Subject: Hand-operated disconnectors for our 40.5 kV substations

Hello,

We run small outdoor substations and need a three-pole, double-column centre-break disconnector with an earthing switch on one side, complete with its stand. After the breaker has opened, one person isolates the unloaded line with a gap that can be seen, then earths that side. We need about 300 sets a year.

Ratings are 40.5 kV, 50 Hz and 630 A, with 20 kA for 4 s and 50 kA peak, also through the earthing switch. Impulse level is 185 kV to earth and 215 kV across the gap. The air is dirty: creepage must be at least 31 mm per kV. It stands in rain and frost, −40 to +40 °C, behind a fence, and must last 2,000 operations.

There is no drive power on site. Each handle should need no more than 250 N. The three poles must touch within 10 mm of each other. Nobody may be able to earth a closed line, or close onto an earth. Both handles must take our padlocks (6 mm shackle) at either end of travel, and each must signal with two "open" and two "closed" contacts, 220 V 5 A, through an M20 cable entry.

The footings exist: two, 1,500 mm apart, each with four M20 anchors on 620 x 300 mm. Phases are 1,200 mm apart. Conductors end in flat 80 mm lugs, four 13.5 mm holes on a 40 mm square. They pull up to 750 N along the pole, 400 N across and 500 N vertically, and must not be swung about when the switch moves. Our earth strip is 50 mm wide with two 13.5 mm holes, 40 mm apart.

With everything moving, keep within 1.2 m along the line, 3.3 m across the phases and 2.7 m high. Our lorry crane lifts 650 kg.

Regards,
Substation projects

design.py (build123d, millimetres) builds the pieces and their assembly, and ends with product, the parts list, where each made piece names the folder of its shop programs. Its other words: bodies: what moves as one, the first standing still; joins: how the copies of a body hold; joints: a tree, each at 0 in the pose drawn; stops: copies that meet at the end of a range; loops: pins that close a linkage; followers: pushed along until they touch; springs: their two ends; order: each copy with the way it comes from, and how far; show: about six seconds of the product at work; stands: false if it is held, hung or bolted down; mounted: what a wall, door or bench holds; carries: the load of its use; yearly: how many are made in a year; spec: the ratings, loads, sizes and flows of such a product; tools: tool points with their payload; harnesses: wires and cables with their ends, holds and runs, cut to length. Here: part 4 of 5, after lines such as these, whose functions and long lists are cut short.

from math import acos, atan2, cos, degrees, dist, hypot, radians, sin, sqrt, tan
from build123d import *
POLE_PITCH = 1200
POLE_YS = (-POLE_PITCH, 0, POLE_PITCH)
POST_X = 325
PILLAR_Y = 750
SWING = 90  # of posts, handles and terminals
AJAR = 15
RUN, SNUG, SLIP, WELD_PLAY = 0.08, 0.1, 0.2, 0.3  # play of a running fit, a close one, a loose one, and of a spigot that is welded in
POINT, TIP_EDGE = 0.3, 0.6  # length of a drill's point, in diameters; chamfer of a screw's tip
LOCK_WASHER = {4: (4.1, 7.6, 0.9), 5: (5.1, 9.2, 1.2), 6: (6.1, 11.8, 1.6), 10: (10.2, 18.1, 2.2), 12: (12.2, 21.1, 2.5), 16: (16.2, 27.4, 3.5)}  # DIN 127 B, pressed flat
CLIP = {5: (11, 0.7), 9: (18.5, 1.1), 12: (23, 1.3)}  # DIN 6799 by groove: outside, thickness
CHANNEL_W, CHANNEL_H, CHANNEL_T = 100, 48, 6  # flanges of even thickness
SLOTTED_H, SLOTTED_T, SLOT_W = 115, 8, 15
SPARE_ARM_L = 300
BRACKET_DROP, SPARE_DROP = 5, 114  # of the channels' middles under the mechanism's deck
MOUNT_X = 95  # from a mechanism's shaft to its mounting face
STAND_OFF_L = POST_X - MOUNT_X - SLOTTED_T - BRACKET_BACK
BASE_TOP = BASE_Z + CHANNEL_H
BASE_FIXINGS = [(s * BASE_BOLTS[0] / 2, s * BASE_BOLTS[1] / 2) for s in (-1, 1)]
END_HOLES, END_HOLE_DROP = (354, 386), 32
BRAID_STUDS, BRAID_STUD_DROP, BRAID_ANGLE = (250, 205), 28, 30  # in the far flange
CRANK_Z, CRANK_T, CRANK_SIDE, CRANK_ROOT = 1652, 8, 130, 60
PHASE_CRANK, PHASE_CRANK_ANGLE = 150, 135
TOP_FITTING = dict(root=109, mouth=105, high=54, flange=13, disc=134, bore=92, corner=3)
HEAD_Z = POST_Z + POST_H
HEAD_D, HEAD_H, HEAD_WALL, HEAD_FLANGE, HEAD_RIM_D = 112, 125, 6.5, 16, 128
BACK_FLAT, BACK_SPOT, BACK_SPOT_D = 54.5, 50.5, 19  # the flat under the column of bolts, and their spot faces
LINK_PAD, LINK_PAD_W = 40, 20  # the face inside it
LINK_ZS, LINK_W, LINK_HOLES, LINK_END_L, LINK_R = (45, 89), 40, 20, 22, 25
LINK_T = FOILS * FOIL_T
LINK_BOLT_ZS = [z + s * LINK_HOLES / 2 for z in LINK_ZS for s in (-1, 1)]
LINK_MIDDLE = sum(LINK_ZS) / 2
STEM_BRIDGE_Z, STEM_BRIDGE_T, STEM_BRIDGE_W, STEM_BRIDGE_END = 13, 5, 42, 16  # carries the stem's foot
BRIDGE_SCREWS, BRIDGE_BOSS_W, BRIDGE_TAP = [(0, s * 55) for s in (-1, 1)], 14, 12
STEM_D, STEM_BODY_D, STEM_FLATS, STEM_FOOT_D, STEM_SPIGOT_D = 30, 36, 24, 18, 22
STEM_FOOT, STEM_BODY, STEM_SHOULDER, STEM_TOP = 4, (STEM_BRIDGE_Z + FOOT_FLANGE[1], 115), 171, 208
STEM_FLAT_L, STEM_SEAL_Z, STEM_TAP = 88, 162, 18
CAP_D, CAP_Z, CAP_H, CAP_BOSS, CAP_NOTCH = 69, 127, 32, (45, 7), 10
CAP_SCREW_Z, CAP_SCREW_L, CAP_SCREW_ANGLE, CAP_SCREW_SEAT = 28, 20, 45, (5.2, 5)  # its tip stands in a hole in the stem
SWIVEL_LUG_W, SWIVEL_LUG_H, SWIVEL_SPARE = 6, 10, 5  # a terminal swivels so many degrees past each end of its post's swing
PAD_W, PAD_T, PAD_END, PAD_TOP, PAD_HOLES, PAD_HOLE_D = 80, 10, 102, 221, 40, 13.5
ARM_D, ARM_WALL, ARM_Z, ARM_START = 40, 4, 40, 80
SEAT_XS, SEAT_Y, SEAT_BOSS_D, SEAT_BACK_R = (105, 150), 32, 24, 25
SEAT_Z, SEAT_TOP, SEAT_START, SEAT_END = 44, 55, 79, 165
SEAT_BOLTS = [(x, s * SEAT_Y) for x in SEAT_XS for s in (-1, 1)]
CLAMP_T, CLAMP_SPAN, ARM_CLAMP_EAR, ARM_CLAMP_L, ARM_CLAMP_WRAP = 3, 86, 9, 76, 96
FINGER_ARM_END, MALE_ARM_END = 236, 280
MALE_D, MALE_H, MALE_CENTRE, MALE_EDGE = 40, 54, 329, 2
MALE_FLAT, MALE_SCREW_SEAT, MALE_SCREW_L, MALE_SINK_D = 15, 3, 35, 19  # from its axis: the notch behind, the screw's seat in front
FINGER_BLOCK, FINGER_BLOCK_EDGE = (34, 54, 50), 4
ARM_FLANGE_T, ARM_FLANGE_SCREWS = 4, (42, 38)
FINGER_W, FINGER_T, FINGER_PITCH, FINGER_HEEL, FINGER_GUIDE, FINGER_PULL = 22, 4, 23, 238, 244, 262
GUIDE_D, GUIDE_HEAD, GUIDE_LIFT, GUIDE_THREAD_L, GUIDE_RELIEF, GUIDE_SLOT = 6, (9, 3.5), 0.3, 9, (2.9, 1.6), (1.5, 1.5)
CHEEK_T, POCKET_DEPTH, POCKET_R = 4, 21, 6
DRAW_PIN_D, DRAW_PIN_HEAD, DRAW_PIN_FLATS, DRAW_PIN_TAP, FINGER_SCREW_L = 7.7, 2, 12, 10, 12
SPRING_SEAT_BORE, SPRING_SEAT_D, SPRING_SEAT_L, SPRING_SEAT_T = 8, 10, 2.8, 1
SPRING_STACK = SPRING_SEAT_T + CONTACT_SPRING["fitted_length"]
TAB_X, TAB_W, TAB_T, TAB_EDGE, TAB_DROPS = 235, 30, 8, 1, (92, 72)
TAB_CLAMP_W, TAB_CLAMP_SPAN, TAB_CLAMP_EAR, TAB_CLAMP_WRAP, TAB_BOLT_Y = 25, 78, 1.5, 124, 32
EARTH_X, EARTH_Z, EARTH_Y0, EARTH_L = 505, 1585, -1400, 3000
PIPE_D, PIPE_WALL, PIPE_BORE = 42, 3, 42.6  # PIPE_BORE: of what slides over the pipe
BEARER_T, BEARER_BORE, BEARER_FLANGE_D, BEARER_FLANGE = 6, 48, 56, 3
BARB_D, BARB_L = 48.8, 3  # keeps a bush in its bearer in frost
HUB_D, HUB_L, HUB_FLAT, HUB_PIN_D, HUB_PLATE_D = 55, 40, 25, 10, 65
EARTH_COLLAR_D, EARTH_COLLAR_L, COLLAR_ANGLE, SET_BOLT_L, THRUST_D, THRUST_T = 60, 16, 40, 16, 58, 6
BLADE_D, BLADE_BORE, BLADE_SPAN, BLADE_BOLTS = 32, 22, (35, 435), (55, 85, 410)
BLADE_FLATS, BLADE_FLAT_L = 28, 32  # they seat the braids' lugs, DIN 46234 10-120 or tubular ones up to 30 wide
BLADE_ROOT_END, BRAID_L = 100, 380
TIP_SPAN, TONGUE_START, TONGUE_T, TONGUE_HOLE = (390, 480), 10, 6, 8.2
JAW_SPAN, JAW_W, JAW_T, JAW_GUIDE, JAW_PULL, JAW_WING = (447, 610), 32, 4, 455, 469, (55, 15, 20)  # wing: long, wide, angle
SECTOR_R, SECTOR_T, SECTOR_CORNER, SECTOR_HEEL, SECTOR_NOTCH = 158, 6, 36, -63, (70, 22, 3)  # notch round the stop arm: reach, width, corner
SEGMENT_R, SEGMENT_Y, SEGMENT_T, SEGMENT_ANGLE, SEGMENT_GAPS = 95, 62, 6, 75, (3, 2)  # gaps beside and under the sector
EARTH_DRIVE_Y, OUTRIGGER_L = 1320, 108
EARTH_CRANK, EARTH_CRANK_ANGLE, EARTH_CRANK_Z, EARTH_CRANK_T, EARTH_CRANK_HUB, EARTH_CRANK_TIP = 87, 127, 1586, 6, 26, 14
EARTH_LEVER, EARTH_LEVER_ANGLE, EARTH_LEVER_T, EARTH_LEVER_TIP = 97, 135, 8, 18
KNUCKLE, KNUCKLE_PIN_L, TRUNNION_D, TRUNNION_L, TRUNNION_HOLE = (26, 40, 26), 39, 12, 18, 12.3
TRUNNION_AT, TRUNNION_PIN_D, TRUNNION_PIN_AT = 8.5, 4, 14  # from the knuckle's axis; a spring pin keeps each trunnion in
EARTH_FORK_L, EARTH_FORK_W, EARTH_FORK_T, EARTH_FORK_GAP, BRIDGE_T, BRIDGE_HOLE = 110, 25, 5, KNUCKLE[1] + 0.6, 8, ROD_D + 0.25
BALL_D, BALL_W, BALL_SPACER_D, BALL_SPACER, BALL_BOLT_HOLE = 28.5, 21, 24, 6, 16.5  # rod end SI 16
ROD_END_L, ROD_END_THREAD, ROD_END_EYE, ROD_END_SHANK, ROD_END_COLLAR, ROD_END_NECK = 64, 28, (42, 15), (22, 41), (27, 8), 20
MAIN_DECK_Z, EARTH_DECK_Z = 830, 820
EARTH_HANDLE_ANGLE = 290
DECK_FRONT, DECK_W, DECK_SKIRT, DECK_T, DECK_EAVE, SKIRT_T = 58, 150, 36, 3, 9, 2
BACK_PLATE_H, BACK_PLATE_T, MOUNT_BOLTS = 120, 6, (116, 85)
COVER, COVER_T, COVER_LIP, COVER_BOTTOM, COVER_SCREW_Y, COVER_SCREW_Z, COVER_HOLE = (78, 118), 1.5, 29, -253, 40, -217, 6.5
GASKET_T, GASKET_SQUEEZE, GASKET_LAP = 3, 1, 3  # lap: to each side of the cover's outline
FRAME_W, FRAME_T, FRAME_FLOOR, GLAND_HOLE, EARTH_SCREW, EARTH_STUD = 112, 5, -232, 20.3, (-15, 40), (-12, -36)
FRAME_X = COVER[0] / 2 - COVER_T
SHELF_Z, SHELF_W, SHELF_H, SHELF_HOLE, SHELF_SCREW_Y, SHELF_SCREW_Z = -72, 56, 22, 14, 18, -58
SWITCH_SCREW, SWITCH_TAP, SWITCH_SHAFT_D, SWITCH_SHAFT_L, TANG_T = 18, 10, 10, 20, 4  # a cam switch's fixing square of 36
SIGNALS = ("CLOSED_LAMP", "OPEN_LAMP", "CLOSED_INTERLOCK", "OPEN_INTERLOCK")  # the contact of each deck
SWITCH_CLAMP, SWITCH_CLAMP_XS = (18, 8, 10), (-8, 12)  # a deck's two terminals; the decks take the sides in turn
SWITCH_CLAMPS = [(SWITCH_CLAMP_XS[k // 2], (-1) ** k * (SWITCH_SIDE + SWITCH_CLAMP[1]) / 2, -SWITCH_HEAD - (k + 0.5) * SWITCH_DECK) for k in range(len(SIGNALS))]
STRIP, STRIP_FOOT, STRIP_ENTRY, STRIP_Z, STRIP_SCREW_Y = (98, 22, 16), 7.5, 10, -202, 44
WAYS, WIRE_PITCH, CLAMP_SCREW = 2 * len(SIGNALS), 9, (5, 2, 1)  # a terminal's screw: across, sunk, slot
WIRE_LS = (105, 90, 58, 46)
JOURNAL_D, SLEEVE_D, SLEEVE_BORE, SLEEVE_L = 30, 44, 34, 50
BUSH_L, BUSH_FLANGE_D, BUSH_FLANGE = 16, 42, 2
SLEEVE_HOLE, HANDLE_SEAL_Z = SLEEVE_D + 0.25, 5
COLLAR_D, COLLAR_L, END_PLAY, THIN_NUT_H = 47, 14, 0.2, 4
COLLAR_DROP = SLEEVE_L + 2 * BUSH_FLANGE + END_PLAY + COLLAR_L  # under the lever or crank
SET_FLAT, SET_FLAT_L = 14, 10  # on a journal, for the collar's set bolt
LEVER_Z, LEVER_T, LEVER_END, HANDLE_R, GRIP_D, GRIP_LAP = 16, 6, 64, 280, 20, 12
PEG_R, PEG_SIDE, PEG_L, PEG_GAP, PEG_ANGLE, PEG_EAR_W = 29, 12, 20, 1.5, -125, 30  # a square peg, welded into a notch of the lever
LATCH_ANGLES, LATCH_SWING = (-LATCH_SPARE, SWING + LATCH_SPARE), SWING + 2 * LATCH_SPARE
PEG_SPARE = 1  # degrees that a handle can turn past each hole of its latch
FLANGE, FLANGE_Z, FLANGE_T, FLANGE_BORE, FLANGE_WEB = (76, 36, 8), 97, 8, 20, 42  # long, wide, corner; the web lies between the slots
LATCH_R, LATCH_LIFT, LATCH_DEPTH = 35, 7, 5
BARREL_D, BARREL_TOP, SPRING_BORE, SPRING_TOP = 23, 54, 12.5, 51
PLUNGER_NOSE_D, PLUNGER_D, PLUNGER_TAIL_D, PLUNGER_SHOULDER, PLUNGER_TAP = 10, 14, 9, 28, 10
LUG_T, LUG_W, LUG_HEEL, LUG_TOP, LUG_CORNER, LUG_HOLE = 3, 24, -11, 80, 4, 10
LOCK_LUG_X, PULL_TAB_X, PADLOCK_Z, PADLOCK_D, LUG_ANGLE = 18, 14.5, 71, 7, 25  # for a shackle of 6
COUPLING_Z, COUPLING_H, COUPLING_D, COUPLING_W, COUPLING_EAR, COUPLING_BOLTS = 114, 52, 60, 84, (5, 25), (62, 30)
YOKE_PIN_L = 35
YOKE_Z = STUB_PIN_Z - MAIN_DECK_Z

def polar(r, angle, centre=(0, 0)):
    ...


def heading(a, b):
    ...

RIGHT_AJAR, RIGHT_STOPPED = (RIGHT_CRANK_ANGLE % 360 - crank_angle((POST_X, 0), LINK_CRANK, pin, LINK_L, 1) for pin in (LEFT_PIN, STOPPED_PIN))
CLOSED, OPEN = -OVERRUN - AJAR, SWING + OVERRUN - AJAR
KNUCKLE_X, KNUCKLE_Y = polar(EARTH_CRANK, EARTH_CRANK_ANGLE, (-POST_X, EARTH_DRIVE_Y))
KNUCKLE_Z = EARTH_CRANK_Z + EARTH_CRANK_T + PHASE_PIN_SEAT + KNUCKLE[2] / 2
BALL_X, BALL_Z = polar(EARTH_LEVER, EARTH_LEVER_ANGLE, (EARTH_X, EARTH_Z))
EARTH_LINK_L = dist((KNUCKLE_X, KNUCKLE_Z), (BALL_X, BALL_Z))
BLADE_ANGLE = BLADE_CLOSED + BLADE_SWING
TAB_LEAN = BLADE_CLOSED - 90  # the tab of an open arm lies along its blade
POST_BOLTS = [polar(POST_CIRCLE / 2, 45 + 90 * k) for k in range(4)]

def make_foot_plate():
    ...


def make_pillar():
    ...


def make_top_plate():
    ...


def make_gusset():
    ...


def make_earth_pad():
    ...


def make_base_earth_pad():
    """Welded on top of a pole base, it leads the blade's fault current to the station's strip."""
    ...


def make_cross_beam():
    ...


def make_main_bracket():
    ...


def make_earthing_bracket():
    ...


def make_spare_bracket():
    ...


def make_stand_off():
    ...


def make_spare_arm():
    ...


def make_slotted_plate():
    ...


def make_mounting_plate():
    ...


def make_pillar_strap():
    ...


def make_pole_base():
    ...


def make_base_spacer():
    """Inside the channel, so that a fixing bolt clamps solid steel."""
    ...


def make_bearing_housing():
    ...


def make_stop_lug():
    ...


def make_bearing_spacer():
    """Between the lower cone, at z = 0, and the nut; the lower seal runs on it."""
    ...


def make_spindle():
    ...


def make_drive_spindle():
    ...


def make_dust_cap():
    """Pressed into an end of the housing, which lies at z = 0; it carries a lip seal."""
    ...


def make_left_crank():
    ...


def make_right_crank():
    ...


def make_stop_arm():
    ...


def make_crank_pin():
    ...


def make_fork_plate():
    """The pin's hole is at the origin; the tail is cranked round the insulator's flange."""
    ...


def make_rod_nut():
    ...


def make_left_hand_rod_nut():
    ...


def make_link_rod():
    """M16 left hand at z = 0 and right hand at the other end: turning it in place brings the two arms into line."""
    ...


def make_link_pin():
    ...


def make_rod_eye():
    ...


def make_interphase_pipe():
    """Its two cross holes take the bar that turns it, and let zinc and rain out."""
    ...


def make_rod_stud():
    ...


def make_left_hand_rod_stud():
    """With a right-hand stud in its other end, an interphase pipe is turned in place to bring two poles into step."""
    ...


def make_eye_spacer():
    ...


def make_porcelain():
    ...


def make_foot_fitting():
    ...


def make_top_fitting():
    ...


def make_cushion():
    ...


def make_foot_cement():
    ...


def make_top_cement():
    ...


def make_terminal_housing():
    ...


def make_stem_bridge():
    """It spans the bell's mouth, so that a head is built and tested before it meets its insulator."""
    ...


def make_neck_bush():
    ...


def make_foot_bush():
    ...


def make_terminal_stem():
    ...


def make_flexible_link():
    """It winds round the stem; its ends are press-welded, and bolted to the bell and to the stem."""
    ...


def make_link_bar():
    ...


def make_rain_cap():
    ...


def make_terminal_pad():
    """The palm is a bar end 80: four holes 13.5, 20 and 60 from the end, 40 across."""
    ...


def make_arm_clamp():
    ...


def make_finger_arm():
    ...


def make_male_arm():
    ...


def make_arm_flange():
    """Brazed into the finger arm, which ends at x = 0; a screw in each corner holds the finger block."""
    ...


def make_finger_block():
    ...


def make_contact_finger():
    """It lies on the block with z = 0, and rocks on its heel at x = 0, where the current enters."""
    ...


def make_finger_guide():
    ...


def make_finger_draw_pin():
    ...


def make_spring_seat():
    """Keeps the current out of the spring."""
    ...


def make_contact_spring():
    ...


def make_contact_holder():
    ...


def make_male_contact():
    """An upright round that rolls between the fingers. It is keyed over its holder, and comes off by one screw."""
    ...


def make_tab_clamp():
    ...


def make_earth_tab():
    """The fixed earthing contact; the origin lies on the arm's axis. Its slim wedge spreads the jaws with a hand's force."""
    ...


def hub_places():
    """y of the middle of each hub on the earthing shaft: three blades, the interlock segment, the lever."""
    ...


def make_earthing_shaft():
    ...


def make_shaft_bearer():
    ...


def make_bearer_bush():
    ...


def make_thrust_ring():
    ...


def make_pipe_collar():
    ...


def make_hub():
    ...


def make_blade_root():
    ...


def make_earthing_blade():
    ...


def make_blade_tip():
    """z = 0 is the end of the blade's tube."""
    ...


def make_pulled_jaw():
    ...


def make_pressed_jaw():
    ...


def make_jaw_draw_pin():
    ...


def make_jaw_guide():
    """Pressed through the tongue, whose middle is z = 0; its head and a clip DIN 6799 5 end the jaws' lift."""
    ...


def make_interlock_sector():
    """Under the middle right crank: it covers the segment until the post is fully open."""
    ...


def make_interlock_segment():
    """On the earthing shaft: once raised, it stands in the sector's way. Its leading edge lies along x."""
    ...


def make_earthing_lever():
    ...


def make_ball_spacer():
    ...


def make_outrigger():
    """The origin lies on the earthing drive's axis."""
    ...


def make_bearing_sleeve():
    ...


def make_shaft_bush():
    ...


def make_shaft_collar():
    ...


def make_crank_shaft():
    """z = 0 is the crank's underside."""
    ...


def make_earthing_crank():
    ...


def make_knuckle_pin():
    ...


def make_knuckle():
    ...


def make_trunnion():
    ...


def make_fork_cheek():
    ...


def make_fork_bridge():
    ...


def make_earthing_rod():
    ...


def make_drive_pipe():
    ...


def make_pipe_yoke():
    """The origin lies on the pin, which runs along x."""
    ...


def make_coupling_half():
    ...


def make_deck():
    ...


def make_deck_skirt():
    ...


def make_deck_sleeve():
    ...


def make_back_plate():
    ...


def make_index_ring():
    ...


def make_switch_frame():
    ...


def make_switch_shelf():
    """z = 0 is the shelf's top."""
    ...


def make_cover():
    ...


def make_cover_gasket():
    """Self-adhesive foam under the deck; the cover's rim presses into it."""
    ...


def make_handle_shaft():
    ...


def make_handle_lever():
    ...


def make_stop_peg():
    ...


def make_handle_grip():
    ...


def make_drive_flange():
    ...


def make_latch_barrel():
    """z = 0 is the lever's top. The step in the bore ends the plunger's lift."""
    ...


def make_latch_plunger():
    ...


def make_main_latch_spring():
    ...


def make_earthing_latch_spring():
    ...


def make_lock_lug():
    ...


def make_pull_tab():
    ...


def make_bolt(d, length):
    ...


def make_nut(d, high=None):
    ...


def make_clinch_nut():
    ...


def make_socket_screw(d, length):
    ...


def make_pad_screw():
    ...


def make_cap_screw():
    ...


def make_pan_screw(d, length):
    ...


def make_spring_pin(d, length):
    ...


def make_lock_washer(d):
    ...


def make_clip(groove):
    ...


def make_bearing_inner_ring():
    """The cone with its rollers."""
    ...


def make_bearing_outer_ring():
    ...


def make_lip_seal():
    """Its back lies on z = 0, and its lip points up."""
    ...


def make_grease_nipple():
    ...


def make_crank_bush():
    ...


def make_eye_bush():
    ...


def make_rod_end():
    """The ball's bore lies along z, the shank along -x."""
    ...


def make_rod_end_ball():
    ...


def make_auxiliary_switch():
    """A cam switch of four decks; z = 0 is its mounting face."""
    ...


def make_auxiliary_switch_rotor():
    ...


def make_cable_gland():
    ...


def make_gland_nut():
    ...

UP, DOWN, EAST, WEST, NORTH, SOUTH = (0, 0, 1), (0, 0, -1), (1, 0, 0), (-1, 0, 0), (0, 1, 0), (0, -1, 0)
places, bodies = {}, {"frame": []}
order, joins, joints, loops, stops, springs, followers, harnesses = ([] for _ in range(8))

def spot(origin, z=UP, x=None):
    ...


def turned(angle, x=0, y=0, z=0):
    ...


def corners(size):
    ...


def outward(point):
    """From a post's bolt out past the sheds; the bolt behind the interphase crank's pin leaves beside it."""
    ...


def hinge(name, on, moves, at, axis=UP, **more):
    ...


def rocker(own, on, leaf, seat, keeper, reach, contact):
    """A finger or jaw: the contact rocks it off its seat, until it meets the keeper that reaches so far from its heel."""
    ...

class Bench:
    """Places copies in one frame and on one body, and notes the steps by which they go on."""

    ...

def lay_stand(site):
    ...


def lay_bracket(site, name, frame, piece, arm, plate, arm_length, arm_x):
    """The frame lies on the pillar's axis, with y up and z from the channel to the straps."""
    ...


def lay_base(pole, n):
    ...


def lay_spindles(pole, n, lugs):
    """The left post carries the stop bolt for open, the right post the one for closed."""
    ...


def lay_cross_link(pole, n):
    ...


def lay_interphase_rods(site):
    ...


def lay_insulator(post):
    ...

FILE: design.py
def lay_finger_arm(arm, n):
    pipe = arm.put("Finger arm", spot((ARM_START, 0, 0), EAST))
    back = FINGER_ARM_END - ARM_FLANGE_T
    arm.put("Arm flange", Pos(back, 0), (30, 0, 0), solder=pipe)  # silver-brazed by torch
    block = arm.put("Finger block", Pos(FINGER_ARM_END, 0), (30, 0, 0))
    arm.locked("Finger screw", 5, [spot((back, y, z), WEST) for y, z in corners(ARM_FLANGE_SCREWS)], 30)
    for k, (y, z) in enumerate(corners((FINGER_BLOCK[1], FINGER_PITCH)), 1):
        cheek = arm.at(spot((FINGER_PULL, y, z), (0, y, 0)))
        cheek.put("Spring seat", Pos(0, 0, -CHEEK_T), (0, 0, -5), (30, 0, 0), press=block)
        pull = cheek.aside(f"finger spring {n}.{k}", body=f"finger {n}.{k}")
        pull.put("Finger draw pin")
        spring = pull.put("Contact spring", Pos(0, 0, -CHEEK_T - SPRING_STACK), (0, 0, 30))
        cheek.fit(pull, (0, 0, -CHEEK_T - SPRING_SEAT_T - 0.5), (30, 0, 0))
        finger = cheek.at(Pos(FINGER_HEEL - FINGER_PULL, 0), pull.body)
        leaf = finger.put("Contact finger", Location(), (0, 0, 20))
        guide = cheek.put("Finger guide", Pos(FINGER_GUIDE - FINGER_PULL, 0), (0, 0, 30))  # set with thread locker
        cheek.at(body=pull.body).locked("Finger screw", 5, [Pos(0, 0, FINGER_T)], 30)
        rocker(finger, arm.body, leaf, block, guide, FINGER_GUIDE - FINGER_HEEL + GUIDE_HEAD[0] / 2, f"Male contact-{n}")
        springs.append({"copy": spring, "from": [pull.body, cheek.point(0, 0, -CHEEK_T - SPRING_STACK)], "to": [arm.body, cheek.point(0, 0, -CHEEK_T - SPRING_SEAT_T)]})
    return pipe

def lay_male_arm(arm, n):
    pipe = arm.put("Male arm", spot((ARM_START, 0, 0), EAST))
    arm.put("Contact holder", Pos(MALE_ARM_END, 0), (30, 0, 0), solder=pipe)  # silver-brazed by torch
    arm.put("Male contact", Pos(MALE_CENTRE, 0), (30, 0, 0))
    arm.locked("Contact screw", 10, [spot((MALE_CENTRE + MALE_SCREW_SEAT, 0, 0), EAST)], 60)
    clamp = arm.at(Rot(-TAB_LEAN, 0, 0))
    contact = clamp.aside(f"fixed earthing contact {n}")
    lower = contact.put("Tab clamp", spot((TAB_X, 0, 0), DOWN, NORTH))
    contact.put("Earth tab", spot((TAB_X, 0, 0), EAST), (0, 0, -20), solder=lower)  # silver-brazed by torch
    clamp.fit(contact, (0, 0, -40))
    clamp.put("Tab clamp", spot((TAB_X, 0, 0), UP, NORTH), (0, 0, 40))
    ear = TAB_CLAMP_EAR + CLAMP_T
    clamp.bolt(6, 35, 2 * ear, [spot((TAB_X, s * TAB_BOLT_Y, -ear), DOWN) for s in (-1, 1)], head_washer=True, locked=True)
    return pipe


def lay_head(post, side, n):
    hand = 1 if side == "left" else -1
    bench = post.at(turned(0 if side == "left" else 180, z=HEAD_Z))
    head = bench.aside(f"{side} head {n}")
    terminal = head.at(body=f"{side} terminal {n}")
    housing = head.put("Terminal housing")
    head.put("Neck bush", Pos(0, 0, HEAD_H - HEAD_WALL), (0, 0, -160), press=housing)
    core = terminal.aside(f"{side} stem {n}")
    stem = core.put("Terminal stem")
    links = [core.put("Flexible link", spot((0, 0, z), (0, 0, hand)), (0, -8 * hand, 0), (0, 0, 200)) for z in LINK_ZS]
    core.contact_bolts([spot((0, -hand * (STEM_FLATS / 2 + LINK_T), z), (0, -hand, 0)) for z in LINK_BOLT_ZS])
    head.fit(core, (0, 0, -220))
    head.put("Link bar", spot((LINK_T - LINK_PAD, 0, LINK_MIDDLE), EAST), (0, 0, -120))
    head.contact_bolts([spot((-BACK_SPOT, 0, z), WEST, UP) for z in LINK_BOLT_ZS])
    bridge = head.aside(f"{side} stem bridge {n}")
    bridge.put("Foot bush", spot((0, 0, STEM_BRIDGE_Z), DOWN), (0, 0, 20), press=bridge.put("Stem bridge", Pos(0, 0, STEM_BRIDGE_Z - STEM_BRIDGE_T)))
    head.fit(bridge, (0, 0, -30))
    head.locked("Bolt M6x16", 6, [spot((*xy, STEM_BRIDGE_Z - STEM_BRIDGE_T), DOWN) for xy in BRIDGE_SCREWS], 30)
    terminal.put("Shaft seal", Pos(0, 0, STEM_SEAL_Z), (0, 0, 60))
    cap = terminal.at(turned(0 if side == "left" else -SWING, z=CAP_Z))
    rain_cap = cap.put("Rain cap", Location(), (0, 0, 100))
    tip = (STEM_D - SLIP) / 2 - CAP_SCREW_SEAT[1] + POINT * (5 - 2 * TIP_EDGE)
    cap.insert("Cap screw", [turned(CAP_SCREW_ANGLE) * spot((tip + CAP_SCREW_L, 0, CAP_SCREW_Z), EAST)], 60)
    terminal.put("Terminal pad", Pos(0, 0, STEM_SHOULDER), (0, 0, 50), press=stem)
    terminal.insert("Pad screw", [Pos(0, 0, PAD_TOP)], 40)
    arm = head.aside(f"{side} arm {n}", Pos(0, 0, ARM_Z))
    pipe = (lay_finger_arm if side == "left" else lay_male_arm)(arm, n)
    head.fit(arm, (0, 0, -90))
    head.put("Arm clamp", spot((sum(SEAT_XS) / 2, 0, ARM_Z), DOWN, NORTH), (0, 0, -50), clamp=pipe)
    head.bolt(10, 45, SEAT_TOP - ARM_Z + ARM_CLAMP_EAR + CLAMP_T, [Pos(*xy, SEAT_TOP) for xy in SEAT_BOLTS], head_washer=True, locked=True)
    bench.fit(head, (0, 0, 330))
    bench.bolt(12, 50, HEAD_FLANGE + TOP_FITTING["flange"], [Pos(*xy, HEAD_FLANGE) for xy in POST_BOLTS], head_washer=True, locked=True, aside=outward)
    ends = sorted((hand * SWIVEL_SPARE, -hand * (SWING + SWIVEL_SPARE)))
    hinge(terminal.body, post.body, terminal.body, bench.point(0, 0, HEAD_H), range=ends, holds_by="load")  # the line conductor holds it
    stops.extend({"joint": terminal.body, "at": end, "between": [rain_cap, housing]} for end in ends)
    springs.extend({"copy": link, "from": [post.body, bench.point(LINK_T / 2 - LINK_PAD, 0, z)], "to": [terminal.body, bench.point(0, -hand * (STEM_FLATS + LINK_T) / 2, z)]} for link, z in zip(links, LINK_ZS))


def lay_jaws(blade, tip, n):
    """One spring presses the lower jaw on, and pulls the upper one by the draw pin, each with 44 N at the tab; a fault current draws them tighter."""
    upper, lower = (blade.at(spot((JAW_SPAN[0], 0, s * TONGUE_T / 2), (0, 0, s)), f"{kind} jaw {n}") for s, kind in ((1, "pulled"), (-1, "pressed")))
    pull, reach = JAW_PULL - JAW_SPAN[0], JAW_GUIDE - JAW_SPAN[0] + CLIP[5][0] / 2
    pulled = upper.put("Pulled jaw", Location(), (0, 0, 30))
    guide = blade.put("Jaw guide", Pos(JAW_GUIDE, 0), (0, 0, 30), press=tip)
    pressed = lower.put("Pressed jaw", Location(), (0, 0, 30))
    clip = blade.put("Clip 5", spot((JAW_GUIDE, 0, -TONGUE_T / 2 - JAW_T - GUIDE_LIFT), DOWN, NORTH), (0, -30, 0))
    lower.put("Spring seat", spot((pull, 0, JAW_T), DOWN), (0, 0, 30), press=pressed)
    spring = lower.put("Contact spring", Pos(pull, 0, JAW_T + SPRING_SEAT_T), (0, 0, 30))
    upper.put("Jaw draw pin", Pos(pull, 0), (0, 0, -40))
    upper.locked("Finger screw", 5, [Pos(pull, 0, JAW_T)], 30)
    rocker(upper, blade.body, pulled, tip, guide, reach, f"Earth tab-{n}")
    rocker(lower, blade.body, pressed, tip, clip, reach, f"Earth tab-{n}")
    springs.append({"copy": spring, "from": [lower.body, lower.point(pull, 0, JAW_T + SPRING_SEAT_T)], "to": [upper.body, lower.point(pull, 0, JAW_T + SPRING_STACK)]})


def lay_blade(group, hub, n):
    group.put("Blade root", spot((HUB_FLAT, 0, 0), EAST), (30, 0, 0), weld=hub)
    group.put("Earthing blade", spot((BLADE_SPAN[0], 0, 0), EAST), (80, 0, 0))
    tip = group.put("Blade tip", spot((BLADE_SPAN[1], 0, 0), EAST), (60, 0, 0))
    bolts = group.bolt(10, 50, BLADE_FLATS, [Pos(r, 0, BLADE_FLATS / 2) for r in BLADE_BOLTS], head_washer=True, locked=True)
    lay_jaws(group, tip, n)
    return bolts[:2]


def lay_braids(pole, n, bolts, blade):
    """Two braids side by side, from the bolts at the blade's root to studs of their own on the base."""
    faces = [(x, CHANNEL_W / 2, BASE_TOP - BRAID_STUD_DROP) for x in BRAID_STUDS]
    studs = pole.bolt(12, 35, CHANNEL_T, [spot(face, NORTH) for face in faces], head_washer=True, locked=True)
    east, down = polar(1, BRAID_ANGLE)
    for k, (bolt, r, stud, face) in enumerate(zip(bolts, BLADE_BOLTS, studs, faces), 1):
        harnesses.append({
            "name": f"Braid {k} of blade {n}", "after": pole.steps[-1]["put"][0],
            "ends": {"blade": {"on": bolt, "by": "ring M10", "at": blade.point(r, 0, BLADE_FLATS / 2), "out": blade.way(NORTH), "row": SOUTH},
                     "base": {"on": stud, "by": "ring M12", "at": pole.point(*face), "out": pole.way((east, 0, -down)), "row": NORTH}},
            "runs": [["blade", BRAID_L, "base"]],
            "wires": [["PE", "blade.1", "base.1", "120 mm2 silicone green-yellow"]]})


def lay_earthing_shaft(site):
    """The shaft's frame has x to the right, y up and z toward the near end."""
    bench = site.at(spot((EARTH_X, 0, EARTH_Z), SOUTH))
    group = bench.aside("earthing shaft", body="earthing shaft")
    pipe = group.put("Earthing shaft", turned(BLADE_ANGLE, z=-EARTH_Y0 - EARTH_L))
    segment_y, lever_y = hub_places()[-2:]
    bearer_ys = [y + CHANNEL_W / 2 + BEARER_T for y in POLE_YS]
    threaded, roots = [], []
    for n, y in enumerate(bearer_ys, 1):
        bearer = group.aside(f"bearer {n}", Pos(0, 0, -y), "frame")
        bearer.put("Bearer bush", Location(), (0, 0, -20), snap=bearer.put("Shaft bearer"))
        threaded.append((y, bearer))
    for n, y in enumerate(hub_places(), 1):
        part = group.aside(f"hub {n}", turned(BLADE_ANGLE, z=-y))
        hub = part.put("Hub")
        if y == segment_y:
            lead = 90 + degrees(acos((CRANK_Z - SECTOR_T - SEGMENT_GAPS[1] - EARTH_Z) / SEGMENT_R))
            part.put("Interlock segment", turned(lead - BLADE_ANGLE, z=HUB_L / 2), (0, 0, 20), weld=hub)
        elif y == lever_y:
            part.put("Earthing lever", turned(EARTH_LEVER_ANGLE - BLADE_ANGLE, z=-HUB_L / 2 - EARTH_LEVER_T), (0, 0, -20), weld=hub)
        else:
            roots.append((lay_blade(part, hub, n), part))
        threaded.append((y, part))
    for y, part in sorted(threaded, key=lambda item: abs(item[0])):
        travel = (0, 0, -EARTH_L / 2 - 100 if y > 0 else EARTH_L / 5)
        if y == bearer_ys[0]:
            lay_collar(group.at(turned(COLLAR_ANGLE, z=-y - BEARER_FLANGE - END_PLAY - EARTH_COLLAR_L)), "Pipe collar", EARTH_COLLAR_D, EARTH_COLLAR_L, PIPE_D / 2, travel)
        group.fit(part, travel)
        if y == bearer_ys[0]:
            group.put("Thrust ring", Pos(0, 0, BEARER_T + BARB_L - y + END_PLAY), travel)
            lay_collar(group.at(turned(COLLAR_ANGLE, z=BEARER_T + BARB_L - y + END_PLAY + THRUST_T)), "Pipe collar", EARTH_COLLAR_D, EARTH_COLLAR_L, PIPE_D / 2, travel)
    for n, y in enumerate(hub_places(), 1):
        group.insert("Hub pin", [turned(BLADE_ANGLE, z=-y) * spot((0, -HUB_D / 2, 0), NORTH)], 130, press=[f"Hub-{n}", pipe])
    bench.fit(group, (0, 0, -4), (150, 0, 0), (0, 30, 0), (600, 0, 0))
    for x in END_HOLES:
        holes = [spot((x, y, BASE_TOP - END_HOLE_DROP), NORTH) for y in bearer_ys]
        site.insert("Nut M10", [hole * Location((0, 0, -BEARER_T - CHANNEL_T), (180, 0, 0)) for hole in holes], 1, aside=lambda p: (0, 0, -100))
        site.locked("Bolt M10x25", 10, holes, 60)
    for n, (y, root) in enumerate(zip(POLE_YS, roots), 1):
        lay_braids(site.at(Pos(0, y)), n, *root)
    hinge("earthing shaft", "frame", "earthing shaft", (EARTH_X, bearer_ys[1], EARTH_Z), NORTH)


def lay_collar(bench, piece, d, length, seat, *moves):
    """The set bolt bears on the shaft so far from its axis, and a thin nut locks it."""
    bench.put(piece, Location(), *moves)
    bench.insert("Thin nut", [spot((d / 2, 0, length / 2), EAST)], 60)
    bench.insert(f"Bolt M8x{SET_BOLT_L}", [spot((seat + SET_BOLT_L, 0, length / 2), EAST)], 60)


def lay_earthing_linkage(site):
    crank = site.at(turned(EARTH_CRANK_ANGLE, -POST_X, EARTH_DRIVE_Y, EARTH_CRANK_Z), "earthing drive")
    group = crank.aside("earthing crank")
    arm = group.put("Earthing crank")
    group.put("Crank shaft", Location(), (0, 0, -20), weld=arm)
    group.put("Knuckle pin", Pos(EARTH_CRANK, 0, EARTH_CRANK_T), (0, 0, 20), weld=arm)
    site.fit(group, (0, 0, 135), (0, 200, 0))
    lay_collar(crank.at(Pos(0, 0, -COLLAR_DROP)), "Shaft collar", COLLAR_D, COLLAR_L, SET_FLAT, (0, 0, -100))
    centre, ball = (KNUCKLE_X, KNUCKLE_Y, KNUCKLE_Z), (BALL_X, KNUCKLE_Y, BALL_Z)
    group = site.aside("earthing rod")
    rod = group.at(Location(centre, (0, -heading((KNUCKLE_X, KNUCKLE_Z), (BALL_X, BALL_Z)), 0)), "earthing rod")
    bridge = rod.put("Fork bridge", spot((EARTH_FORK_L, 0, 0), EAST))
    rod.put("Earthing rod", spot((EARTH_FORK_L, 0, 0), EAST), (30, 0, 0), weld=bridge)
    for s in (-1, 1):
        rod.insert("Fork cheek", [spot((0, s * EARTH_FORK_GAP / 2, 0), (0, s, 0))], 30, weld=bridge)
    rod.put("Nut M16", spot((EARTH_LINK_L - ROD_END_L, 0, 0), WEST), (50, 0, 0))
    eye = spot((EARTH_LINK_L, 0, 0), NORTH)
    rod.step([rod.copy("Rod end", eye), rod.at(body="earthing shaft").copy("Rod end ball", eye)], (40, 0, 0))
    knuckle = group.at(Pos(*centre), "knuckle")
    block = knuckle.put("Knuckle", Location(), (-60, 0, 0))
    for s in (-1, 1):
        trunnion, = knuckle.insert("Trunnion", [spot((0, s * TRUNNION_AT, 0), (0, s, 0))], 30, press=block)
        knuckle.put("Trunnion pin", Pos(0, s * TRUNNION_PIN_AT, -KNUCKLE[2] / 2), (0, 0, 40), press=[block, trunnion])
    site.fit(group, (0, 0, 120))
    site.at(body="earthing drive").put("Clip 12", Pos(KNUCKLE_X, KNUCKLE_Y, KNUCKLE_Z + KNUCKLE[2] / 2 + 2 * END_PLAY), (-50, 0, 0))
    lever = site.at(body="earthing shaft")
    lever.put("Ball spacer", spot((BALL_X, KNUCKLE_Y + BALL_W / 2, BALL_Z), NORTH), (0, 0, 60))
    lever.bolt(16, 60, BALL_W + BALL_SPACER + EARTH_LEVER_T, [spot((BALL_X, KNUCKLE_Y - BALL_W / 2, BALL_Z), SOUTH)], nut_washer=False, locked=True)
    hinge("earthing", "frame", "earthing drive", crank.point(0, 0, -SLEEVE_L / 2), DOWN, range=[-PEG_SPARE, LATCH_SWING + PEG_SPARE],
          after={"main": OPEN, "earthing latch": LATCH_LIFT}, holds_by=["Latch plunger-2", "Index ring-2"])
    hinge("knuckle", "earthing drive", "knuckle", centre)
    hinge("earthing rod", "knuckle", "earthing rod", centre, NORTH)
    loops.append({"between": ["earthing rod", "earthing shaft"], "type": "ball", "at": ball, "axis": NORTH})


def lay_handle(handle, name, lift, flange_angle, lug_angle, unlatched_at):
    """The handle's frame has x along the grip."""
    shaft = handle.put("Handle shaft")
    lever = handle.put("Handle lever", Pos(0, 0, LEVER_Z), (0, 0, -100), weld=shaft)
    handle.put("Handle grip", spot((LEVER_END - GRIP_LAP, 0, LEVER_Z + LEVER_T / 2), EAST), (30, 0, 0), weld=lever)
    latch = handle.at(turned(lug_angle, LATCH_R))
    barrel = latch.put("Latch barrel", Pos(0, 0, LEVER_Z + LEVER_T), (0, 0, 100), weld=lever)
    lug = latch.put("Lock lug", Pos(0, 0, BARREL_TOP), (0, 0, 70), weld=barrel)
    handle.put("Drive flange", turned(flange_angle, z=FLANGE_Z), (0, 0, 20), weld=shaft)
    peg = handle.put("Stop peg", turned(PEG_ANGLE) * Pos(PEG_R, 0, LEVER_Z + LEVER_T - PEG_L), (0, 0, -100), weld=lever)
    spring = latch.put(f"{name.title()} latch spring", Pos(0, 0, PLUNGER_SHOULDER + lift), (0, 0, -130))
    bolt = latch.at(Pos(0, 0, lift), f"{name} latch")
    plunger = bolt.put("Latch plunger", Location(), (0, 0, -140))
    tab = bolt.put("Pull tab", Pos(0, 0, BARREL_TOP + LUG_T), (0, 80 if lug_angle < 0 else -80, 0))
    bolt.put("Lock washer M4", Pos(0, 0, BARREL_TOP + 2 * LUG_T), (0, 0, 12), (0, 80, 0))
    bolt.put("Screw M4x10", Pos(0, 0, BARREL_TOP + 2 * LUG_T + LOCK_WASHER[4][2]), (0, 0, 12), (0, 80, 0))
    handle.put("Shaft seal", Pos(0, 0, HANDLE_SEAL_Z), (0, 0, -80))
    ends = [-lift, LATCH_LIFT - lift]
    joints.append({"name": bolt.body, "type": "slide", "on": handle.body, "moves": bolt.body, "at": latch.point(0, 0, PLUNGER_SHOULDER), "axis": UP, "range": ends, **unlatched_at})
    stops.extend({"joint": bolt.body, "at": end, "between": pair} for end, pair in zip(ends, ([tab, lug], [plunger, barrel])))
    springs.append({"copy": spring, "from": [bolt.body, bolt.point(0, 0, PLUNGER_SHOULDER)], "to": [handle.body, latch.point(0, 0, SPRING_TOP)]})
    return peg


def lay_signals(box, turning, name):
    """Auxiliary switch, terminal strip, earth screw, earth stud and gland."""
    group = box.aside(f"{name} auxiliary switch")
    wall = FRAME_X - FRAME_T
    shelf = group.put("Switch shelf", Pos(0, 0, SHELF_Z))
    group.insert("Clinch nut", [spot((wall - DECK_T, s * SHELF_SCREW_Y, SHELF_SCREW_Z), WEST) for s in (-1, 1)], 80, press=shelf)
    face = Pos(0, 0, SHELF_Z - DECK_T)
    switch = group.copy("Auxiliary switch", face)
    group.step([switch, turning.copy("Auxiliary switch rotor", face)], (0, 0, -30))
    group.locked("Screw M4x12", 4, [Pos(s * SWITCH_SCREW, s * SWITCH_SCREW, SHELF_Z) for s in (-1, 1)], 40)
    box.fit(group, (0, 0, -20), (-120, 0, 0))
    box.locked("Screw M5x12", 5, [spot((FRAME_X, s * SHELF_SCREW_Y, SHELF_SCREW_Z), EAST) for s in (-1, 1)], 20)
    strip = box.put("Terminal strip", spot((wall, 0, STRIP_Z), WEST), (-100, 0, 0))
    box.insert("Screw M4x12", [spot((wall - STRIP_FOOT, s * STRIP_SCREW_Y, STRIP_Z), WEST) for s in (-1, 1)], 100)
    box.put("Lock washer M5", Pos(*EARTH_SCREW, FRAME_FLOOR + FRAME_T), (0, 0, 5), (-60, 0, 0))
    box.put("Screw M5x8", Pos(*EARTH_SCREW, FRAME_FLOOR + FRAME_T + LOCK_WASHER[5][2]), (0, 0, 10), (-60, 0, 0))
    box.bolt(12, 30, FRAME_T, [Pos(*EARTH_STUD, FRAME_FLOOR + FRAME_T)], locked=True, aside=lambda p: (-60, 0, 0))
    box.insert("Cable gland", [spot((0, 0, FRAME_FLOOR), DOWN)], 20)
    last = box.put("Gland nut", Pos(0, 0, FRAME_FLOOR + FRAME_T), (0, 0, 11), (-80, 0, 0))
    for k, (signal, (x, y, z), length) in enumerate(zip(SIGNALS, SWITCH_CLAMPS, WIRE_LS)):
        ways_y = (-1) ** k * (1 + k // 2 * 2) * WIRE_PITCH
        ferrules = {"by": "ferrule", "pitch": WIRE_PITCH}
        harnesses.append({
            "name": f"Deck {k + 1} of the {name} mechanism", "after": last,
            "ends": {"switch": {"on": switch, "at": box.at(face).point(x, y, z - SWITCH_CLAMP[2] / 2), "out": DOWN, "row": EAST, **ferrules},
                     "strip": {"on": strip, "at": box.point(wall - STRIP_ENTRY, ways_y, STRIP_Z + STRIP[1] / 2), "out": UP, "row": NORTH if y > 0 else SOUTH, **ferrules}},
            "runs": [["switch", length, "strip"]],
            "wires": [[f"{signal}_{way}", f"switch.{pin}", f"strip.{pin}", f"1.5 mm2 flex {colour}", 5] for pin, way, colour in ((1, "IN", "red"), (2, "OUT", "grey"))]})


def lay_mechanism(site, name, body, frame, low, angle, flange_angle, lug_angle, pin_angle):
    """The handle swings from the angle low through a quarter turn, and stands at angle."""
    bench = site.at(frame)
    upright = bench.at(turned(pin_angle, z=YOKE_Z), body)
    pipe = upright.aside(f"{name} pipe")
    yoke = pipe.put("Pipe yoke", Location(), (0, 0, 30), weld=pipe.put("Drive pipe", Pos(0, 0, COUPLING_Z - YOKE_Z)))
    upright.fit(pipe, (0, 0, -50))
    upright.insert("Yoke pin", [spot((-YOKE_PIN_L / 2, 0, 0), EAST)], 60, press=[yoke, "Drive spindle-1" if name == "main" else "Crank shaft-1"])

    box = bench.aside(f"{name} mechanism")
    deck = box.put("Deck")
    skirt = box.put("Deck skirt", Location(), (0, 0, -30), weld=deck)
    box.put("Back plate", spot((MOUNT_X, 0, 0), WEST), (30, 0, 0), weld=[deck, skirt])
    sleeve = box.put("Deck sleeve", Pos(0, 0, LEVER_Z - BUSH_FLANGE - SLEEVE_L), (0, 0, 110), weld=deck)
    ring = box.put("Index ring", turned(low), (0, 0, 70), weld=deck)  # welded between its gutters
    box.put("Switch frame", Location(), (0, 0, -70), weld=deck)
    box.put("Cover gasket", Pos(0, 0, -DECK_T - GASKET_T), (0, 0, -40), (-100, 0, 0), glue=deck)
    lay_bushes(box, sleeve, LEVER_Z)
    turning = box.at(turned(angle), body)
    handle = turning.aside(f"{name} handle")
    latched = name == "earthing"
    peg = lay_handle(handle, name, 0 if latched else LATCH_DEPTH, flange_angle - angle, lug_angle, {} if latched else {"after": {name: CLOSED}})
    if name == "earthing":  # the posts meet their stop bolts before the main handle meets its stops
        stops.extend({"joint": name, "at": end, "between": [peg, ring]} for end in (-PEG_SPARE, LATCH_SWING + PEG_SPARE))
    turning.fit(handle, (0, 0, 140))
    lay_collar(turning.at(Pos(0, 0, LEVER_Z - COLLAR_DROP)), "Shaft collar", COLLAR_D, COLLAR_L, SET_FLAT, (0, 0, -45))
    lay_signals(box, turning, name)
    box.put("Cover", Pos(0, 0, COVER_BOTTOM), (0, 0, -270))
    box.insert("Wing screw", [spot((COVER[0] / 2, s * COVER_SCREW_Y, COVER_SCREW_Z), EAST, UP) for s in (-1, 1)], 70)
    bench.fit(box, (-200, 0, 0))
    bench.bolt(12, 35, BACK_PLATE_T + SLOTTED_T, [spot((MOUNT_X - BACK_PLATE_T, y, z), WEST, UP) for y, z in corners(MOUNT_BOLTS)], head_washer=True, locked=True, aside=lambda p: (0, p.Y, 3 * p.Z))

    coupling = bench.at(turned(flange_angle, z=COUPLING_Z), body)
    for half in (0, 180):
        coupling.at(turned(half)).put("Coupling half", Location(), (60, 0, 0))
    coupling.bolt(10, 65, 2 * COUPLING_EAR[1], [spot((-COUPLING_EAR[1], y, COUPLING_H / 2 + z), WEST, UP) for y, z in corners(COUPLING_BOLTS)], nut_washer=False, locked=True)


def lay_bushes(bench, sleeve, top):
    """The room between the two is packed with grease."""
    bench.put("Shaft bush", spot((0, 0, top - BUSH_FLANGE), DOWN), (0, 0, 80), press=sleeve)
    bench.put("Shaft bush", Pos(0, 0, top - BUSH_FLANGE - SLEEVE_L), (0, 0, -50), press=sleeve)


def lay_out():
    site = Bench(order)
    lay_stand(site)
    for n, y in enumerate(POLE_YS, 1):
        pole = site.aside(f"pole base {n}", Pos(0, y))
        lay_spindles(pole, n, lay_base(pole, n))
        site.fit(pole, (0, 0, 100))
        site.at(Pos(0, y)).bolt(12, 80, CHANNEL_H + CHANNEL_T, [Pos(*xy, BASE_TOP) for xy in BASE_FIXINGS], head_washer=True, locked=True)
        lay_cross_link(site.at(Pos(0, y)), n)
    lay_interphase_rods(site)
    for n, y in enumerate(POLE_YS, 1):
        for side, x, angle in (("left", -POST_X, AJAR), ("right", POST_X, -RIGHT_AJAR)):
            post = site.at(turned(angle, x, y), f"{side} post {n}")
            lay_insulator(post)
            lay_head(post, side, n)
    lay_earthing_shaft(site)
    lay_earthing_linkage(site)
    for s, name, deck_z, drive_y in ((-1, "main", MAIN_DECK_Z, -POLE_PITCH), (1, "earthing", EARTH_DECK_Z, EARTH_DRIVE_Y)):
        y = s * PILLAR_Y
        lay_bracket(site, f"spare bracket, {name} end", spot((0, y, deck_z - SPARE_DROP), (0, -s, 0), (s, 0, 0)), "Spare bracket", "Spare arm", "Slotted plate", SPARE_ARM_L, 0)
        lay_bracket(site, f"{name} bracket", spot((0, y, deck_z - BRACKET_DROP), EAST), f"{name.title()} bracket", "Stand off", "Mounting plate", STAND_OFF_L, drive_y - y)
    handle = PHASE_CRANK_ANGLE + AJAR
    lay_mechanism(site, "main", "left post 1", Pos(-POST_X, -POLE_PITCH, MAIN_DECK_Z), PHASE_CRANK_ANGLE, handle, 90 + AJAR, LUG_ANGLE, handle)
    lay_mechanism(site, "earthing", "earthing drive", Pos(-POST_X, EARTH_DRIVE_Y, EARTH_DECK_Z), EARTH_HANDLE_ANGLE - LATCH_ANGLES[1], EARTH_HANDLE_ANGLE, 0, -LUG_ANGLE, EARTH_CRANK_ANGLE + 90)


def copies(piece, shape):
    return [place * shape for place in places[piece]]


lay_out()


if __name__ == "__main__":
    assembly = Compound(children=[
        *copies("Foot plate", make_foot_plate()),  # Foot plate
        *copies("Pillar", make_pillar()),  # Pillar
        *copies("Top plate", make_top_plate()),  # Top plate
        *copies("Gusset", make_gusset()),  # Gusset
        *copies("Earth pad", make_earth_pad()),  # Earth pad
        *copies("Cross beam", make_cross_beam()),  # Cross beam
        *copies("Pole base", make_pole_base()),  # Pole base
        *copies("Base spacer", make_base_spacer()),  # Base spacer
        *copies("Bearing housing", make_bearing_housing()),  # Bearing housing
        *copies("Stop lug", make_stop_lug()),  # Stop lug
        *copies("Base earth pad", make_base_earth_pad()),  # Base earth pad
        *copies("Dust cap", make_dust_cap()),  # Dust cap
        *copies("Left crank", make_left_crank()),  # Left crank
        *copies("Drive spindle", make_drive_spindle()),  # Drive spindle
        *copies("Crank pin", make_crank_pin()),  # Crank pin
        *copies("Stop arm", make_stop_arm()),  # Stop arm
        *copies("Bearing spacer", make_bearing_spacer()),  # Bearing spacer
        *copies("Right crank", make_right_crank()),  # Right crank
        *copies("Spindle", make_spindle()),  # Spindle
        *copies("Link rod", make_link_rod()),  # Link rod
        *copies("Left hand rod nut", make_left_hand_rod_nut()),  # Left hand rod nut
        *copies("Fork plate", make_fork_plate()),  # Fork plate
        *copies("Rod nut", make_rod_nut()),  # Rod nut
        *copies("Link pin", make_link_pin()),  # Link pin
        *copies("Outrigger", make_outrigger()),  # Outrigger
        *copies("Bearing sleeve", make_bearing_sleeve()),  # Bearing sleeve
        *copies("Shaft bush", make_shaft_bush()),  # Shaft bush
        *copies("Eye spacer", make_eye_spacer()),  # Eye spacer
        *copies("Interphase pipe", make_interphase_pipe()),  # Interphase pipe
        *copies("Left hand rod stud", make_left_hand_rod_stud()),  # Left hand rod stud
        *copies("Rod stud", make_rod_stud()),  # Rod stud
        *copies("Rod eye", make_rod_eye()),  # Rod eye
        *copies("Foot fitting", make_foot_fitting()),  # Foot fitting
        *copies("Cushion", make_cushion()),  # Cushion
        *copies("Porcelain", make_porcelain()),  # Porcelain
        *copies("Foot cement", make_foot_cement()),  # Foot cement
        *copies("Top fitting", make_top_fitting()),  # Top fitting
        *copies("Top cement", make_top_cement()),  # Top cement
        *copies("Terminal housing", make_terminal_housing()),  # Terminal housing
        *copies("Neck bush", make_neck_bush()),  # Neck bush
        *copies("Terminal stem", make_terminal_stem()),  # Terminal stem

        *copies("Flexible link", make_flexible_link()),  # Flexible link
        *copies("Link bar", make_link_bar()),  # Link bar
        *copies("Stem bridge", make_stem_bridge()),  # Stem bridge
        *copies("Foot bush", make_foot_bush()),  # Foot bush
        *copies("Rain cap", make_rain_cap()),  # Rain cap
        *copies("Terminal pad", make_terminal_pad()),  # Terminal pad
        *copies("Finger arm", make_finger_arm()),  # Finger arm
        *copies("Arm flange", make_arm_flange()),  # Arm flange
        *copies("Finger block", make_finger_block()),  # Finger block
        *copies("Spring seat", make_spring_seat()),  # Spring seat
        *copies("Finger draw pin", make_finger_draw_pin()),  # Finger draw pin
        *copies("Contact spring", make_contact_spring()),  # Contact spring
        *copies("Contact finger", make_contact_finger()),  # Contact finger
        *copies("Finger guide", make_finger_guide()),  # Finger guide
        *copies("Arm clamp", make_arm_clamp()),  # Arm clamp
        *copies("Male arm", make_male_arm()),  # Male arm
        *copies("Contact holder", make_contact_holder()),  # Contact holder
        *copies("Male contact", make_male_contact()),  # Male contact
        *copies("Tab clamp", make_tab_clamp()),  # Tab clamp
        *copies("Earth tab", make_earth_tab()),  # Earth tab
        *copies("Interlock sector", make_interlock_sector()),  # Interlock sector
        *copies("Earthing shaft", make_earthing_shaft()),  # Earthing shaft
        *copies("Shaft bearer", make_shaft_bearer()),  # Shaft bearer
        *copies("Bearer bush", make_bearer_bush()),  # Bearer bush
        *copies("Hub", make_hub()),  # Hub
        *copies("Blade root", make_blade_root()),  # Blade root
        *copies("Earthing blade", make_earthing_blade()),  # Earthing blade
        *copies("Blade tip", make_blade_tip()),  # Blade tip
        *copies("Pulled jaw", make_pulled_jaw()),  # Pulled jaw
        *copies("Jaw guide", make_jaw_guide()),  # Jaw guide
        *copies("Pressed jaw", make_pressed_jaw()),  # Pressed jaw
        *copies("Jaw draw pin", make_jaw_draw_pin()),  # Jaw draw pin
        *copies("Interlock segment", make_interlock_segment()),  # Interlock segment
        *copies("Earthing lever", make_earthing_lever()),  # Earthing lever
        *copies("Pipe collar", make_pipe_collar()),  # Pipe collar
        *copies("Thrust ring", make_thrust_ring()),  # Thrust ring
        *copies("Earthing crank", make_earthing_crank()),  # Earthing crank
        *copies("Crank shaft", make_crank_shaft()),  # Crank shaft
        *copies("Knuckle pin", make_knuckle_pin()),  # Knuckle pin
        *copies("Shaft collar", make_shaft_collar()),  # Shaft collar
        *copies("Fork bridge", make_fork_bridge()),  # Fork bridge
        *copies("Earthing rod", make_earthing_rod()),  # Earthing rod
        *copies("Fork cheek", make_fork_cheek()),  # Fork cheek
        *copies("Knuckle", make_knuckle()),  # Knuckle
        *copies("Trunnion", make_trunnion()),  # Trunnion
        *copies("Ball spacer", make_ball_spacer()),  # Ball spacer
        *copies("Spare bracket", make_spare_bracket()),  # Spare bracket
        *copies("Spare arm", make_spare_arm()),  # Spare arm
        *copies("Slotted plate", make_slotted_plate()),  # Slotted plate
        *copies("Pillar strap", make_pillar_strap()),  # Pillar strap
        *copies("Main bracket", make_main_bracket()),  # Main bracket
        *copies("Stand off", make_stand_off()),  # Stand off
        *copies("Mounting plate", make_mounting_plate()),  # Mounting plate
        *copies("Earthing bracket", make_earthing_bracket()),  # Earthing bracket
        *copies("Drive pipe", make_drive_pipe()),  # Drive pipe
        *copies("Pipe yoke", make_pipe_yoke()),  # Pipe yoke
        *copies("Deck", make_deck()),  # Deck
        *copies("Deck skirt", make_deck_skirt()),  # Deck skirt
        *copies("Back plate", make_back_plate()),  # Back plate
        *copies("Deck sleeve", make_deck_sleeve()),  # Deck sleeve
        *copies("Index ring", make_index_ring()),  # Index ring
        *copies("Switch frame", make_switch_frame()),  # Switch frame
        *copies("Cover gasket", make_cover_gasket()),  # Cover gasket
        *copies("Handle shaft", make_handle_shaft()),  # Handle shaft
        *copies("Handle lever", make_handle_lever()),  # Handle lever
        *copies("Handle grip", make_handle_grip()),  # Handle grip
        *copies("Latch barrel", make_latch_barrel()),  # Latch barrel
        *copies("Lock lug", make_lock_lug()),  # Lock lug
        *copies("Drive flange", make_drive_flange()),  # Drive flange
        *copies("Stop peg", make_stop_peg()),  # Stop peg
        *copies("Main latch spring", make_main_latch_spring()),  # Main latch spring
        *copies("Latch plunger", make_latch_plunger()),  # Latch plunger
        *copies("Pull tab", make_pull_tab()),  # Pull tab
        *copies("Switch shelf", make_switch_shelf()),  # Switch shelf
        *copies("Cover", make_cover()),  # Cover
        *copies("Coupling half", make_coupling_half()),  # Coupling half
        *copies("Earthing latch spring", make_earthing_latch_spring()),  # Earthing latch spring
        *copies("Auxiliary switch", make_auxiliary_switch()),  # Auxiliary switch
        *copies("Auxiliary switch rotor", make_auxiliary_switch_rotor()),  # Auxiliary switch rotor
        *copies("Bearing inner ring", make_bearing_inner_ring()),  # Bearing inner ring
        *copies("Bearing outer ring", make_bearing_outer_ring()),  # Bearing outer ring
        *copies("Bolt M6x16", make_bolt(6, 16)),  # Bolt M6x16
        *copies("Bolt M6x35", make_bolt(6, 35)),  # Bolt M6x35
        *copies("Bolt M8x16", make_bolt(8, 16)),  # Bolt M8x16
        *copies("Bolt M8x25", make_bolt(8, 25)),  # Bolt M8x25
        *copies("Bolt M10x25", make_bolt(10, 25)),  # Bolt M10x25
        *copies("Bolt M10x40", make_bolt(10, 40)),  # Bolt M10x40
        *copies("Bolt M10x45", make_bolt(10, 45)),  # Bolt M10x45
        *copies("Bolt M10x50", make_bolt(10, 50)),  # Bolt M10x50
        *copies("Bolt M10x65", make_bolt(10, 65)),  # Bolt M10x65
        *copies("Bolt M12x30", make_bolt(12, 30)),  # Bolt M12x30
        *copies("Bolt M12x35", make_bolt(12, 35)),  # Bolt M12x35
        *copies("Bolt M12x40", make_bolt(12, 40)),  # Bolt M12x40
        *copies("Bolt M12x45", make_bolt(12, 45)),  # Bolt M12x45
        *copies("Bolt M12x50", make_bolt(12, 50)),  # Bolt M12x50
        *copies("Bolt M12x80", make_bolt(12, 80)),  # Bolt M12x80
        *copies("Bolt M16x60", make_bolt(16, 60)),  # Bolt M16x60
        *copies("Cable gland", make_cable_gland()),  # Cable gland
        *copies("Cap screw", make_cap_screw()),  # Cap screw
        *copies("Clinch nut", make_clinch_nut()),  # Clinch nut
        *copies("Clip 5", make_clip(5)),  # Clip 5
        *copies("Clip 9", make_clip(9)),  # Clip 9
        *copies("Clip 12", make_clip(12)),  # Clip 12
        *copies("Contact screw", make_socket_screw(10, MALE_SCREW_L)),  # Contact screw
        *copies("Crank bush", make_crank_bush()),  # Crank bush
        *copies("Eye bush", make_eye_bush()),  # Eye bush
        *copies("Finger screw", make_socket_screw(5, FINGER_SCREW_L)),  # Finger screw
        *copies("Gland nut", make_gland_nut()),  # Gland nut
        *copies("Grease nipple", make_grease_nipple()),  # Grease nipple
        *copies("Hub pin", make_spring_pin(HUB_PIN_D, HUB_D)),  # Hub pin
        *copies("Lip seal", make_lip_seal()),  # Lip seal
        *copies("Lock washer M4", make_lock_washer(4)),  # Lock washer M4
        *copies("Lock washer M5", make_lock_washer(5)),  # Lock washer M5
        *copies("Lock washer M6", make_lock_washer(6)),  # Lock washer M6
        *copies("Lock washer M10", make_lock_washer(10)),  # Lock washer M10
        *copies("Lock washer M12", make_lock_washer(12)),  # Lock washer M12
        *copies("Lock washer M16", make_lock_washer(16)),  # Lock washer M16
        *copies("Nut M6", make_nut(6)),  # Nut M6
        *copies("Nut M10", make_nut(10)),  # Nut M10
        *copies("Nut M12", make_nut(12)),  # Nut M12
        *copies("Nut M16", make_nut(16)),  # Nut M16
        *copies("Nut M16 LH", make_nut(16)),  # Nut M16 LH
        *copies("Pad screw", make_pad_screw()),  # Pad screw
        *copies("Rod end", make_rod_end()),  # Rod end
        *copies("Rod end ball", make_rod_end_ball()),  # Rod end ball
        *copies("Screw M4x10", make_pan_screw(4, 10)),  # Screw M4x10
